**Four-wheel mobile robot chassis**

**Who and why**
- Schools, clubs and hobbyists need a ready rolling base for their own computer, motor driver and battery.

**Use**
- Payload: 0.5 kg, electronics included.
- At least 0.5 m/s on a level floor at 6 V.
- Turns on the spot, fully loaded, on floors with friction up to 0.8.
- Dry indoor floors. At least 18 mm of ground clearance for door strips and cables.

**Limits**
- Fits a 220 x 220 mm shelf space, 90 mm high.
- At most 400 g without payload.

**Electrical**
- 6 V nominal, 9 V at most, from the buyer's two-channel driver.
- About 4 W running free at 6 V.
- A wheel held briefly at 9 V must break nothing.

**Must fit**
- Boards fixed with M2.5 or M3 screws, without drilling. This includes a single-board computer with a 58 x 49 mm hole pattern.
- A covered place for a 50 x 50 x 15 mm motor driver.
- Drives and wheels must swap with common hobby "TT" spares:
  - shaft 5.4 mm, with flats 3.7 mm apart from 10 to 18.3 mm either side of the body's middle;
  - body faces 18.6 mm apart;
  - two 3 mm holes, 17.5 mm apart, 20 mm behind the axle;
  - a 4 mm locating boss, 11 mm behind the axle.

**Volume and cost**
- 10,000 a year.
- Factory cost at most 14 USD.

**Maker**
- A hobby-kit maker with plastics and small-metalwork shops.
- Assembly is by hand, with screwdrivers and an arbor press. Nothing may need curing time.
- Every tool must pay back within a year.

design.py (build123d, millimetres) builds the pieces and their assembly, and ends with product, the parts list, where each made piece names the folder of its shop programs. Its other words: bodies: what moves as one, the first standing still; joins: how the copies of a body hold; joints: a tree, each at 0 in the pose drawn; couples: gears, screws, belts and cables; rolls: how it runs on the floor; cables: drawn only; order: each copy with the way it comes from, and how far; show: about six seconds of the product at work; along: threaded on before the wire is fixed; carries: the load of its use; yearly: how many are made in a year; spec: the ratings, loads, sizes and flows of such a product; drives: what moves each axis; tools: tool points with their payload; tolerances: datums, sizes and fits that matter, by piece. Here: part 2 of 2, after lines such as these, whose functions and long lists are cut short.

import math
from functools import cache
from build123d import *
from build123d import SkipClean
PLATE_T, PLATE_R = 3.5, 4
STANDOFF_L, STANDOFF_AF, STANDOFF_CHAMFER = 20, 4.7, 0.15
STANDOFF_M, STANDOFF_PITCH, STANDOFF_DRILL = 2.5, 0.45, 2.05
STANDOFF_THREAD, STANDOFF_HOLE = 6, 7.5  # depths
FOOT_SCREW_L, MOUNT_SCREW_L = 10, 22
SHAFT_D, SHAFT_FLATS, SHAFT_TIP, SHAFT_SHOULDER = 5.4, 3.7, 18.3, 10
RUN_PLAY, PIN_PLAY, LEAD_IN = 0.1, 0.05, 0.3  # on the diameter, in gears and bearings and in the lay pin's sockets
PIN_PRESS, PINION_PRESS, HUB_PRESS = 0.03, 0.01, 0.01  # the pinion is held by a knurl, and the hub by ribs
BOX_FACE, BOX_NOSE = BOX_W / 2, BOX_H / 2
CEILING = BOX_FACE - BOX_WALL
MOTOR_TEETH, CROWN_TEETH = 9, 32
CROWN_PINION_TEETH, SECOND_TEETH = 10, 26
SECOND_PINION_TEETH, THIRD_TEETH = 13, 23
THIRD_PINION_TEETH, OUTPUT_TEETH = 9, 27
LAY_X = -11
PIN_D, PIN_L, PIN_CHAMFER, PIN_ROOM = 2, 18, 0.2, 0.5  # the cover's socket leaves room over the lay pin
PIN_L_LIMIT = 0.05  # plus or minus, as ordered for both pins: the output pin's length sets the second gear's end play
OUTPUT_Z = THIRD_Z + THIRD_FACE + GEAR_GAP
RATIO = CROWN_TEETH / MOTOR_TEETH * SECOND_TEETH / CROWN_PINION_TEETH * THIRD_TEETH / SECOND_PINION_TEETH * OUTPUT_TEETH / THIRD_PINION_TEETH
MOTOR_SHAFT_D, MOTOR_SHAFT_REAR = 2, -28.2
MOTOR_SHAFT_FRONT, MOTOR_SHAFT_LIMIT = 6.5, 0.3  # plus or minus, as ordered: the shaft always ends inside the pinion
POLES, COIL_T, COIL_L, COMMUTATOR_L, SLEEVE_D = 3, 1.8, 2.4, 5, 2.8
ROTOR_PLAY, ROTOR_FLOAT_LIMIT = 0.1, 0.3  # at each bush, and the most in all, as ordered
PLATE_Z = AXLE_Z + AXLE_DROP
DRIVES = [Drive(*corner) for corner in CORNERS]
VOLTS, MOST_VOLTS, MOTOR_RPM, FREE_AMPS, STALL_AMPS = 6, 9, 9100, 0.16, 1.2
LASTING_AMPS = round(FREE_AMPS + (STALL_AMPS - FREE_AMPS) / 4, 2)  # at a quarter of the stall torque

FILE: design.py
MOTOR = (f"DC motor 130, brushed, {VOLTS} to {MOST_VOLTS} V, {MOTOR_RPM} rpm at {VOLTS} V, {FREE_AMPS} A free, {STALL_AMPS} A stalled, "
         f"knurled shaft {MOTOR_SHAFT_D} x {MOTOR_SHAFT_FRONT} +-{MOTOR_SHAFT_LIMIT}, end play {ROTOR_FLOAT_LIMIT} at most, "
         f"resettable fuse built in that carries {LASTING_AMPS} A and opens at {STALL_AMPS} A")
PIN = {"bought": f"dowel pin {PIN_D} m6 x {PIN_L}, ground steel, length +-{PIN_L_LIMIT}", "material": "steel C45", "finish": "steel"}
TORQUE_PER_AMP = VOLTS * (1 - FREE_AMPS / STALL_AMPS) / (MOTOR_RPM * math.pi / 30)
GEAR_EFFICIENCY = 0.85 * 0.92 ** 3  # the crown stage and three spur stages


def stall_torque(volts):
    """At the wheel, in N m."""
    return round(TORQUE_PER_AMP * (STALL_AMPS * volts / VOLTS - FREE_AMPS) * RATIO * GEAR_EFFICIENCY, 2)


# At 6 V: 185 rpm and 0.18 N m stalled. A quarter of that may last (0.42 A); a skid turn with the payload takes 0.034 to 0.043 N m a wheel.
WHEEL_RPM, STALL_TORQUE = MOTOR_RPM / RATIO, stall_torque(VOLTS)
PAYLOAD_KG = 0.5
UP, DOWN = [0, 0, 1], [0, 0, -1]
AXLE = [-1, 0, 0]  # a positive turn drives forward


def copies(piece, k, each):
    """The names of a piece's copies in drive k."""
    return [f"{piece}-{each * (k - 1) + n + 1}" for n in range(each)]


def made(folder, material, finish, **more):
    return {"folder": folder, "material": material, "finish": finish, **more}


def motor_part(material, finish, grams):
    return {"bought": MOTOR, "material": material, "finish": finish, "grams": grams}


def bore_limits(diameter, x, z, under, over):
    return {"at": [x, 0, round(z, 2)], "d": diameter, "size": [under, over]}


def point(place):
    return [round(v, 3) for v in place.position]


bodies, joins, joints, couples, drives, drive_steps, mount_steps, wheel_steps = {"frame": ["Base plate-1"]}, [], [], [], [], [], [], []
for k, d in enumerate(DRIVES, 1):
    wheel, out, inward, back = f"{d.name} wheel", [d.side, 0, 0], [-d.side, 0, 0], [0, -d.end, 0]
    stator = [f"Motor can-{k}", f"Motor end cap-{k}", f"Motor brush holder-{k}",
              *copies("Motor brush", k, 2), *copies("Motor bush", k, 2), *copies("Motor magnet", k, 2)]
    armature = [f"Motor rotor-{k}", *copies("Motor coil", k, POLES), f"Motor commutator-{k}"]
    bodies[wheel] = [f"{piece}-{k}" for piece in ("Output gear", "Output pin", "Free shaft end", "Rim", "Tyre")]
    joints.append({"name": wheel, "type": "hinge", "on": "frame", "moves": wheel, "at": point(d.box), "axis": AXLE})
    # From the wheel back to the motor: body, its copies, place, axis, and the teeth of the slower and the faster gear
    driver = (wheel, f"Output gear-{k}")
    for body, members, place, axis, slow, fast in (
            ("third gear", [f"Third gear-{k}"], d.third, AXLE, OUTPUT_TEETH, THIRD_PINION_TEETH),
            ("second gear", [f"Second gear-{k}"], d.second, AXLE, THIRD_TEETH, SECOND_PINION_TEETH),
            ("crown gear", [f"Crown gear-{k}"], d.crown, AXLE, SECOND_TEETH, CROWN_PINION_TEETH),
            ("rotor", [f"Motor pinion-{k}", *armature], d.motor, [0, -d.side * d.end, 0], CROWN_TEETH, MOTOR_TEETH)):
        name = f"{d.name} {body}"
        bodies[name] = members
        joints.append({"name": name, "type": "hinge", "on": "frame", "moves": name, "at": point(place), "axis": axis})
        couples.append({"follows": name, "drive": driver[0], "ratio": -slow / fast, "between": [members[0], driver[1]]})
        driver = (name, members[0])
    drives.append({"joint": wheel, "by": [stator[0], armature[0]], "rated": STALL_TORQUE / 4, "peak": STALL_TORQUE, "speed": round(6 * WHEEL_RPM), "brake": False})
    joins += [[f"{a}-{k}", f"{b}-{k}", how] for a, b, how in (
        ("Motor pinion", "Motor rotor", "press"), ("Output pin", "Free shaft end", "press"),
        ("Output pin", "Output gear", "press"), ("Rim", "Output gear", "press"), ("Tyre", "Rim", "press"),
        ("Motor strap", "Gear case", "snap"), ("Motor strap", "Gear cover", "snap"))]
    drive_steps += [
        # The shaft's rear end stands on the anvil, and the ram's stop ring lands on the can's face: that sets the pinion to its gauge size
        {"group": f"motor {k}", "steps": [{"put": stator + armature}, {"put": [f"Motor pinion-{k}"], "from": [0, d.end, 0], "travel": 10}]},
        {"group": f"spindle {k}", "steps": [{"put": [f"Free shaft end-{k}"]}, {"put": [f"Output pin-{k}"], "from": out, "travel": 12}]},
        {"group": f"drive {k}", "steps": [
            {"put": [f"Gear case-{k}"]},
            # Gears and bearings are greased once, before the cover goes on; the grease is left out
            *[{"put": [part], "from": out, "travel": 35} for part in (
                f"Lay pin-{k}", f"@spindle {k}", f"Crown gear-{k}", f"@motor {k}", f"Second gear-{k}", f"Third gear-{k}", f"Output gear-{k}", f"Gear cover-{k}")],
            {"put": copies("Case screw", k, 2), "from": out, "travel": 20},
            {"put": [f"Motor strap-{k}"], "from": back, "travel": 30},
            {"put": [f"Motor bracket-{k}"], "from": inward, "travel": 15},
            {"put": copies("Gearbox screw", k, 2), "from": out, "travel": 30},
            {"put": copies("Nut", k + 6, 2), "from": inward, "travel": 5}]},
        {"group": f"wheel {k}", "steps": [{"put": [f"Rim-{k}"]}, {"put": [f"Tyre-{k}"], "from": out, "travel": 30}]}]
    mount_steps += [{"put": [f"@drive {k}"], "from": DOWN, "travel": 30},
                    {"put": copies("Bracket screw", k, 3), "from": UP, "travel": 15},
                    {"put": copies("Nut", k, 3), "from": DOWN, "travel": 30}]
    wheel_steps.append({"put": [f"@wheel {k}"], "from": out, "travel": 20})

WHEELS = [f"{d.name} wheel" for d in DRIVES]

product = {
    "name": "Four-wheel skid-steer mobile robot chassis",
    "yearly": 10000,
    "pieces": {
        "Base plate": made("base_plate", "ABS", "#1c1c1e plastic"),
        "Deck": made("deck", "ABS", "#1c1c1e plastic"),
        "Standoff": made("standoff", "brass C360", "brass", threads=[
            {"male": False, "d": STANDOFF_M, "pitch": STANDOFF_PITCH, "from": [0, 0, z], "to": [0, 0, z + way * STANDOFF_THREAD]} for z, way in ((0, 1), (STANDOFF_L, -1))]),
        "Motor bracket": made("motor_bracket", "aluminium 5052-H32", "black anodised"),
        "Gear case": made("gear_case", "ABS", "#fbdc2c plastic"),
        "Gear cover": made("gear_cover", "ABS", "#fbdc2c plastic"),
        "Motor strap": made("motor_strap", "TPU", "translucent white plastic", flexible=True),
        "Motor pinion": made("motor_pinion", "acetal (POM)", "white plastic"),
        "Crown gear": made("crown_gear", "acetal (POM)", "white plastic"),
        "Second gear": made("second_gear", "acetal (POM)", "white plastic"),
        "Third gear": made("third_gear", "acetal (POM)", "white plastic"),
        "Output gear": made("output_gear", "acetal (POM)", "white plastic"),
        "Free shaft end": made("free_shaft_end", "acetal (POM)", "white plastic"),
        "Rim": made("rim", "ABS", "#ffb814 plastic"),
        "Tyre": made("tyre", "rubber NR", "black rubber"),
        "Motor can": motor_part("steel DC01", "zinc steel", 5.2),
        "Motor end cap": motor_part("PA6", "black plastic", 0.9),
        "Motor brush holder": motor_part("PA6", "translucent white plastic", 0.06),
        "Motor brush": motor_part("phosphor bronze", "copper", 0.08),
        "Motor bush": motor_part("sintered bronze", "bronze", 0.15),
        "Motor magnet": motor_part("ferrite", "dark grey paint", 2),
        "Motor rotor": motor_part("electrical steel M400-50A", "steel", 5.2),
        "Motor coil": motor_part("copper", "copper", 0.6),
        "Motor commutator": motor_part("copper", "copper", 0.2),
        "Lay pin": PIN,
        "Output pin": PIN,
        "Case screw": {"bought": "TAPPING 2.2x13"},
        # The machine screws are ordered with a patch that runs to the tip, since liquid thread lock crazes ABS
        "Bracket screw": {"bought": f"ISO4762 M3x{FOOT_SCREW_L} nylon patch", "finish": "blackened steel"},
        "Gearbox screw": {"bought": f"ISO4762 M3x{MOUNT_SCREW_L} nylon patch", "finish": "blackened steel"},
        "Nut": {"bought": "ISO4032 M3", "finish": "blackened steel"},
        "Standoff screw": {"bought": "wafer head screw, cross recess, M2.5x8, nylon patch", "material": "bolt steel 23MnB4", "finish": "blackened steel",
                           "grams": 0.4, "threads": [{"male": True, "d": STANDOFF_M, "pitch": STANDOFF_PITCH, "from": [0, 0, 0], "to": [0, 0, -8]}]},
    },
    # Bores whose core pins are fitted at the first shots: they set the depth of the meshes and the grip on pin and shaft
    "tolerances": {
        **{gear: {"features": [bore_limits(PIN_D + RUN_PLAY, 0, 1, -0.05, 0.015)]} for gear in ("Crown gear", "Second gear", "Third gear")},
        **{half: {"features": [bore_limits(SHAFT_D + RUN_PLAY, 0, CEILING, -0.04, 0.04), bore_limits(PIN_D + PIN_PLAY, LAY_X, z, -0.04, 0.025)]}
           for half, z in (("Gear case", CEILING - 1), ("Gear cover", BOX_FACE))},
        **{end: {"features": [bore_limits(PIN_D - PIN_PRESS, 0, OUTPUT_Z + 1, -0.04, 0.025)]} for end in ("Output gear", "Free shaft end")},
        "Motor pinion": {"features": [bore_limits(MOTOR_SHAFT_D - PINION_PRESS, 0, 1, -0.02, 0.045)]}},
    "bodies": bodies,
    "joins": joins,
    "joints": joints,
    "couples": couples,
    "drives": drives,
    "rolls": {"along": [0, 1, 0], "wheels": [[wheel, f"Tyre-{k}"] for k, wheel in enumerate(WHEELS, 1)]},
    "tools": [{"on": "Base plate-1", "at": [0, 0, PLATE_Z + PLATE_T], "payload_kg": PAYLOAD_KG}],
    "carries": [{"on": ["Base plate-1"], "newtons": 10 * PAYLOAD_KG}],
    # The chassis is sold bare: supply, switch, driver and leads are the buyer's, and its circuit ends at the motors' solder tags.
    # Motor rail: 6 to 9 V from the buyer's two-channel bridge, left pair and right pair; 0.32 A a side running free, 2.4 A stalled.
    # Each motor: tag, resettable fuse, brush, commutator, coils, brush, tag; the fuse, inside the end cap, is left out. There is no brake, encoder, sensor, stop button or fan.
    "cables": [],
    "order": [
        *drive_steps,
        {"put": ["Base plate-1"]},
        # The M2.5 screws are tightened to 0.1 N m, which the plates bear round the slots' ends
        {"put": copies("Standoff", 1, 4), "from": UP, "travel": 10},
        {"put": copies("Standoff screw", 1, 4), "from": DOWN, "travel": 12},
        *mount_steps,
        {"put": ["Deck-1"], "from": UP, "travel": 15},
        {"put": copies("Standoff screw", 2, 4), "from": UP, "travel": 12},
        *wheel_steps],
    "show": [{"move": {"roll": 260}, "seconds": 2}, {"move": {"roll": -120}, "seconds": 2.5}, {"move": {"roll": 0}, "seconds": 1.5}],
    "spec": {"size": [185, 195, 78], "grams": 332, "volts": VOLTS, "watts": 4,
             "loads": [{"joint": WHEELS[0], "newton_metres": stall_torque(MOST_VOLTS)}]},  # a wheel that is held
}
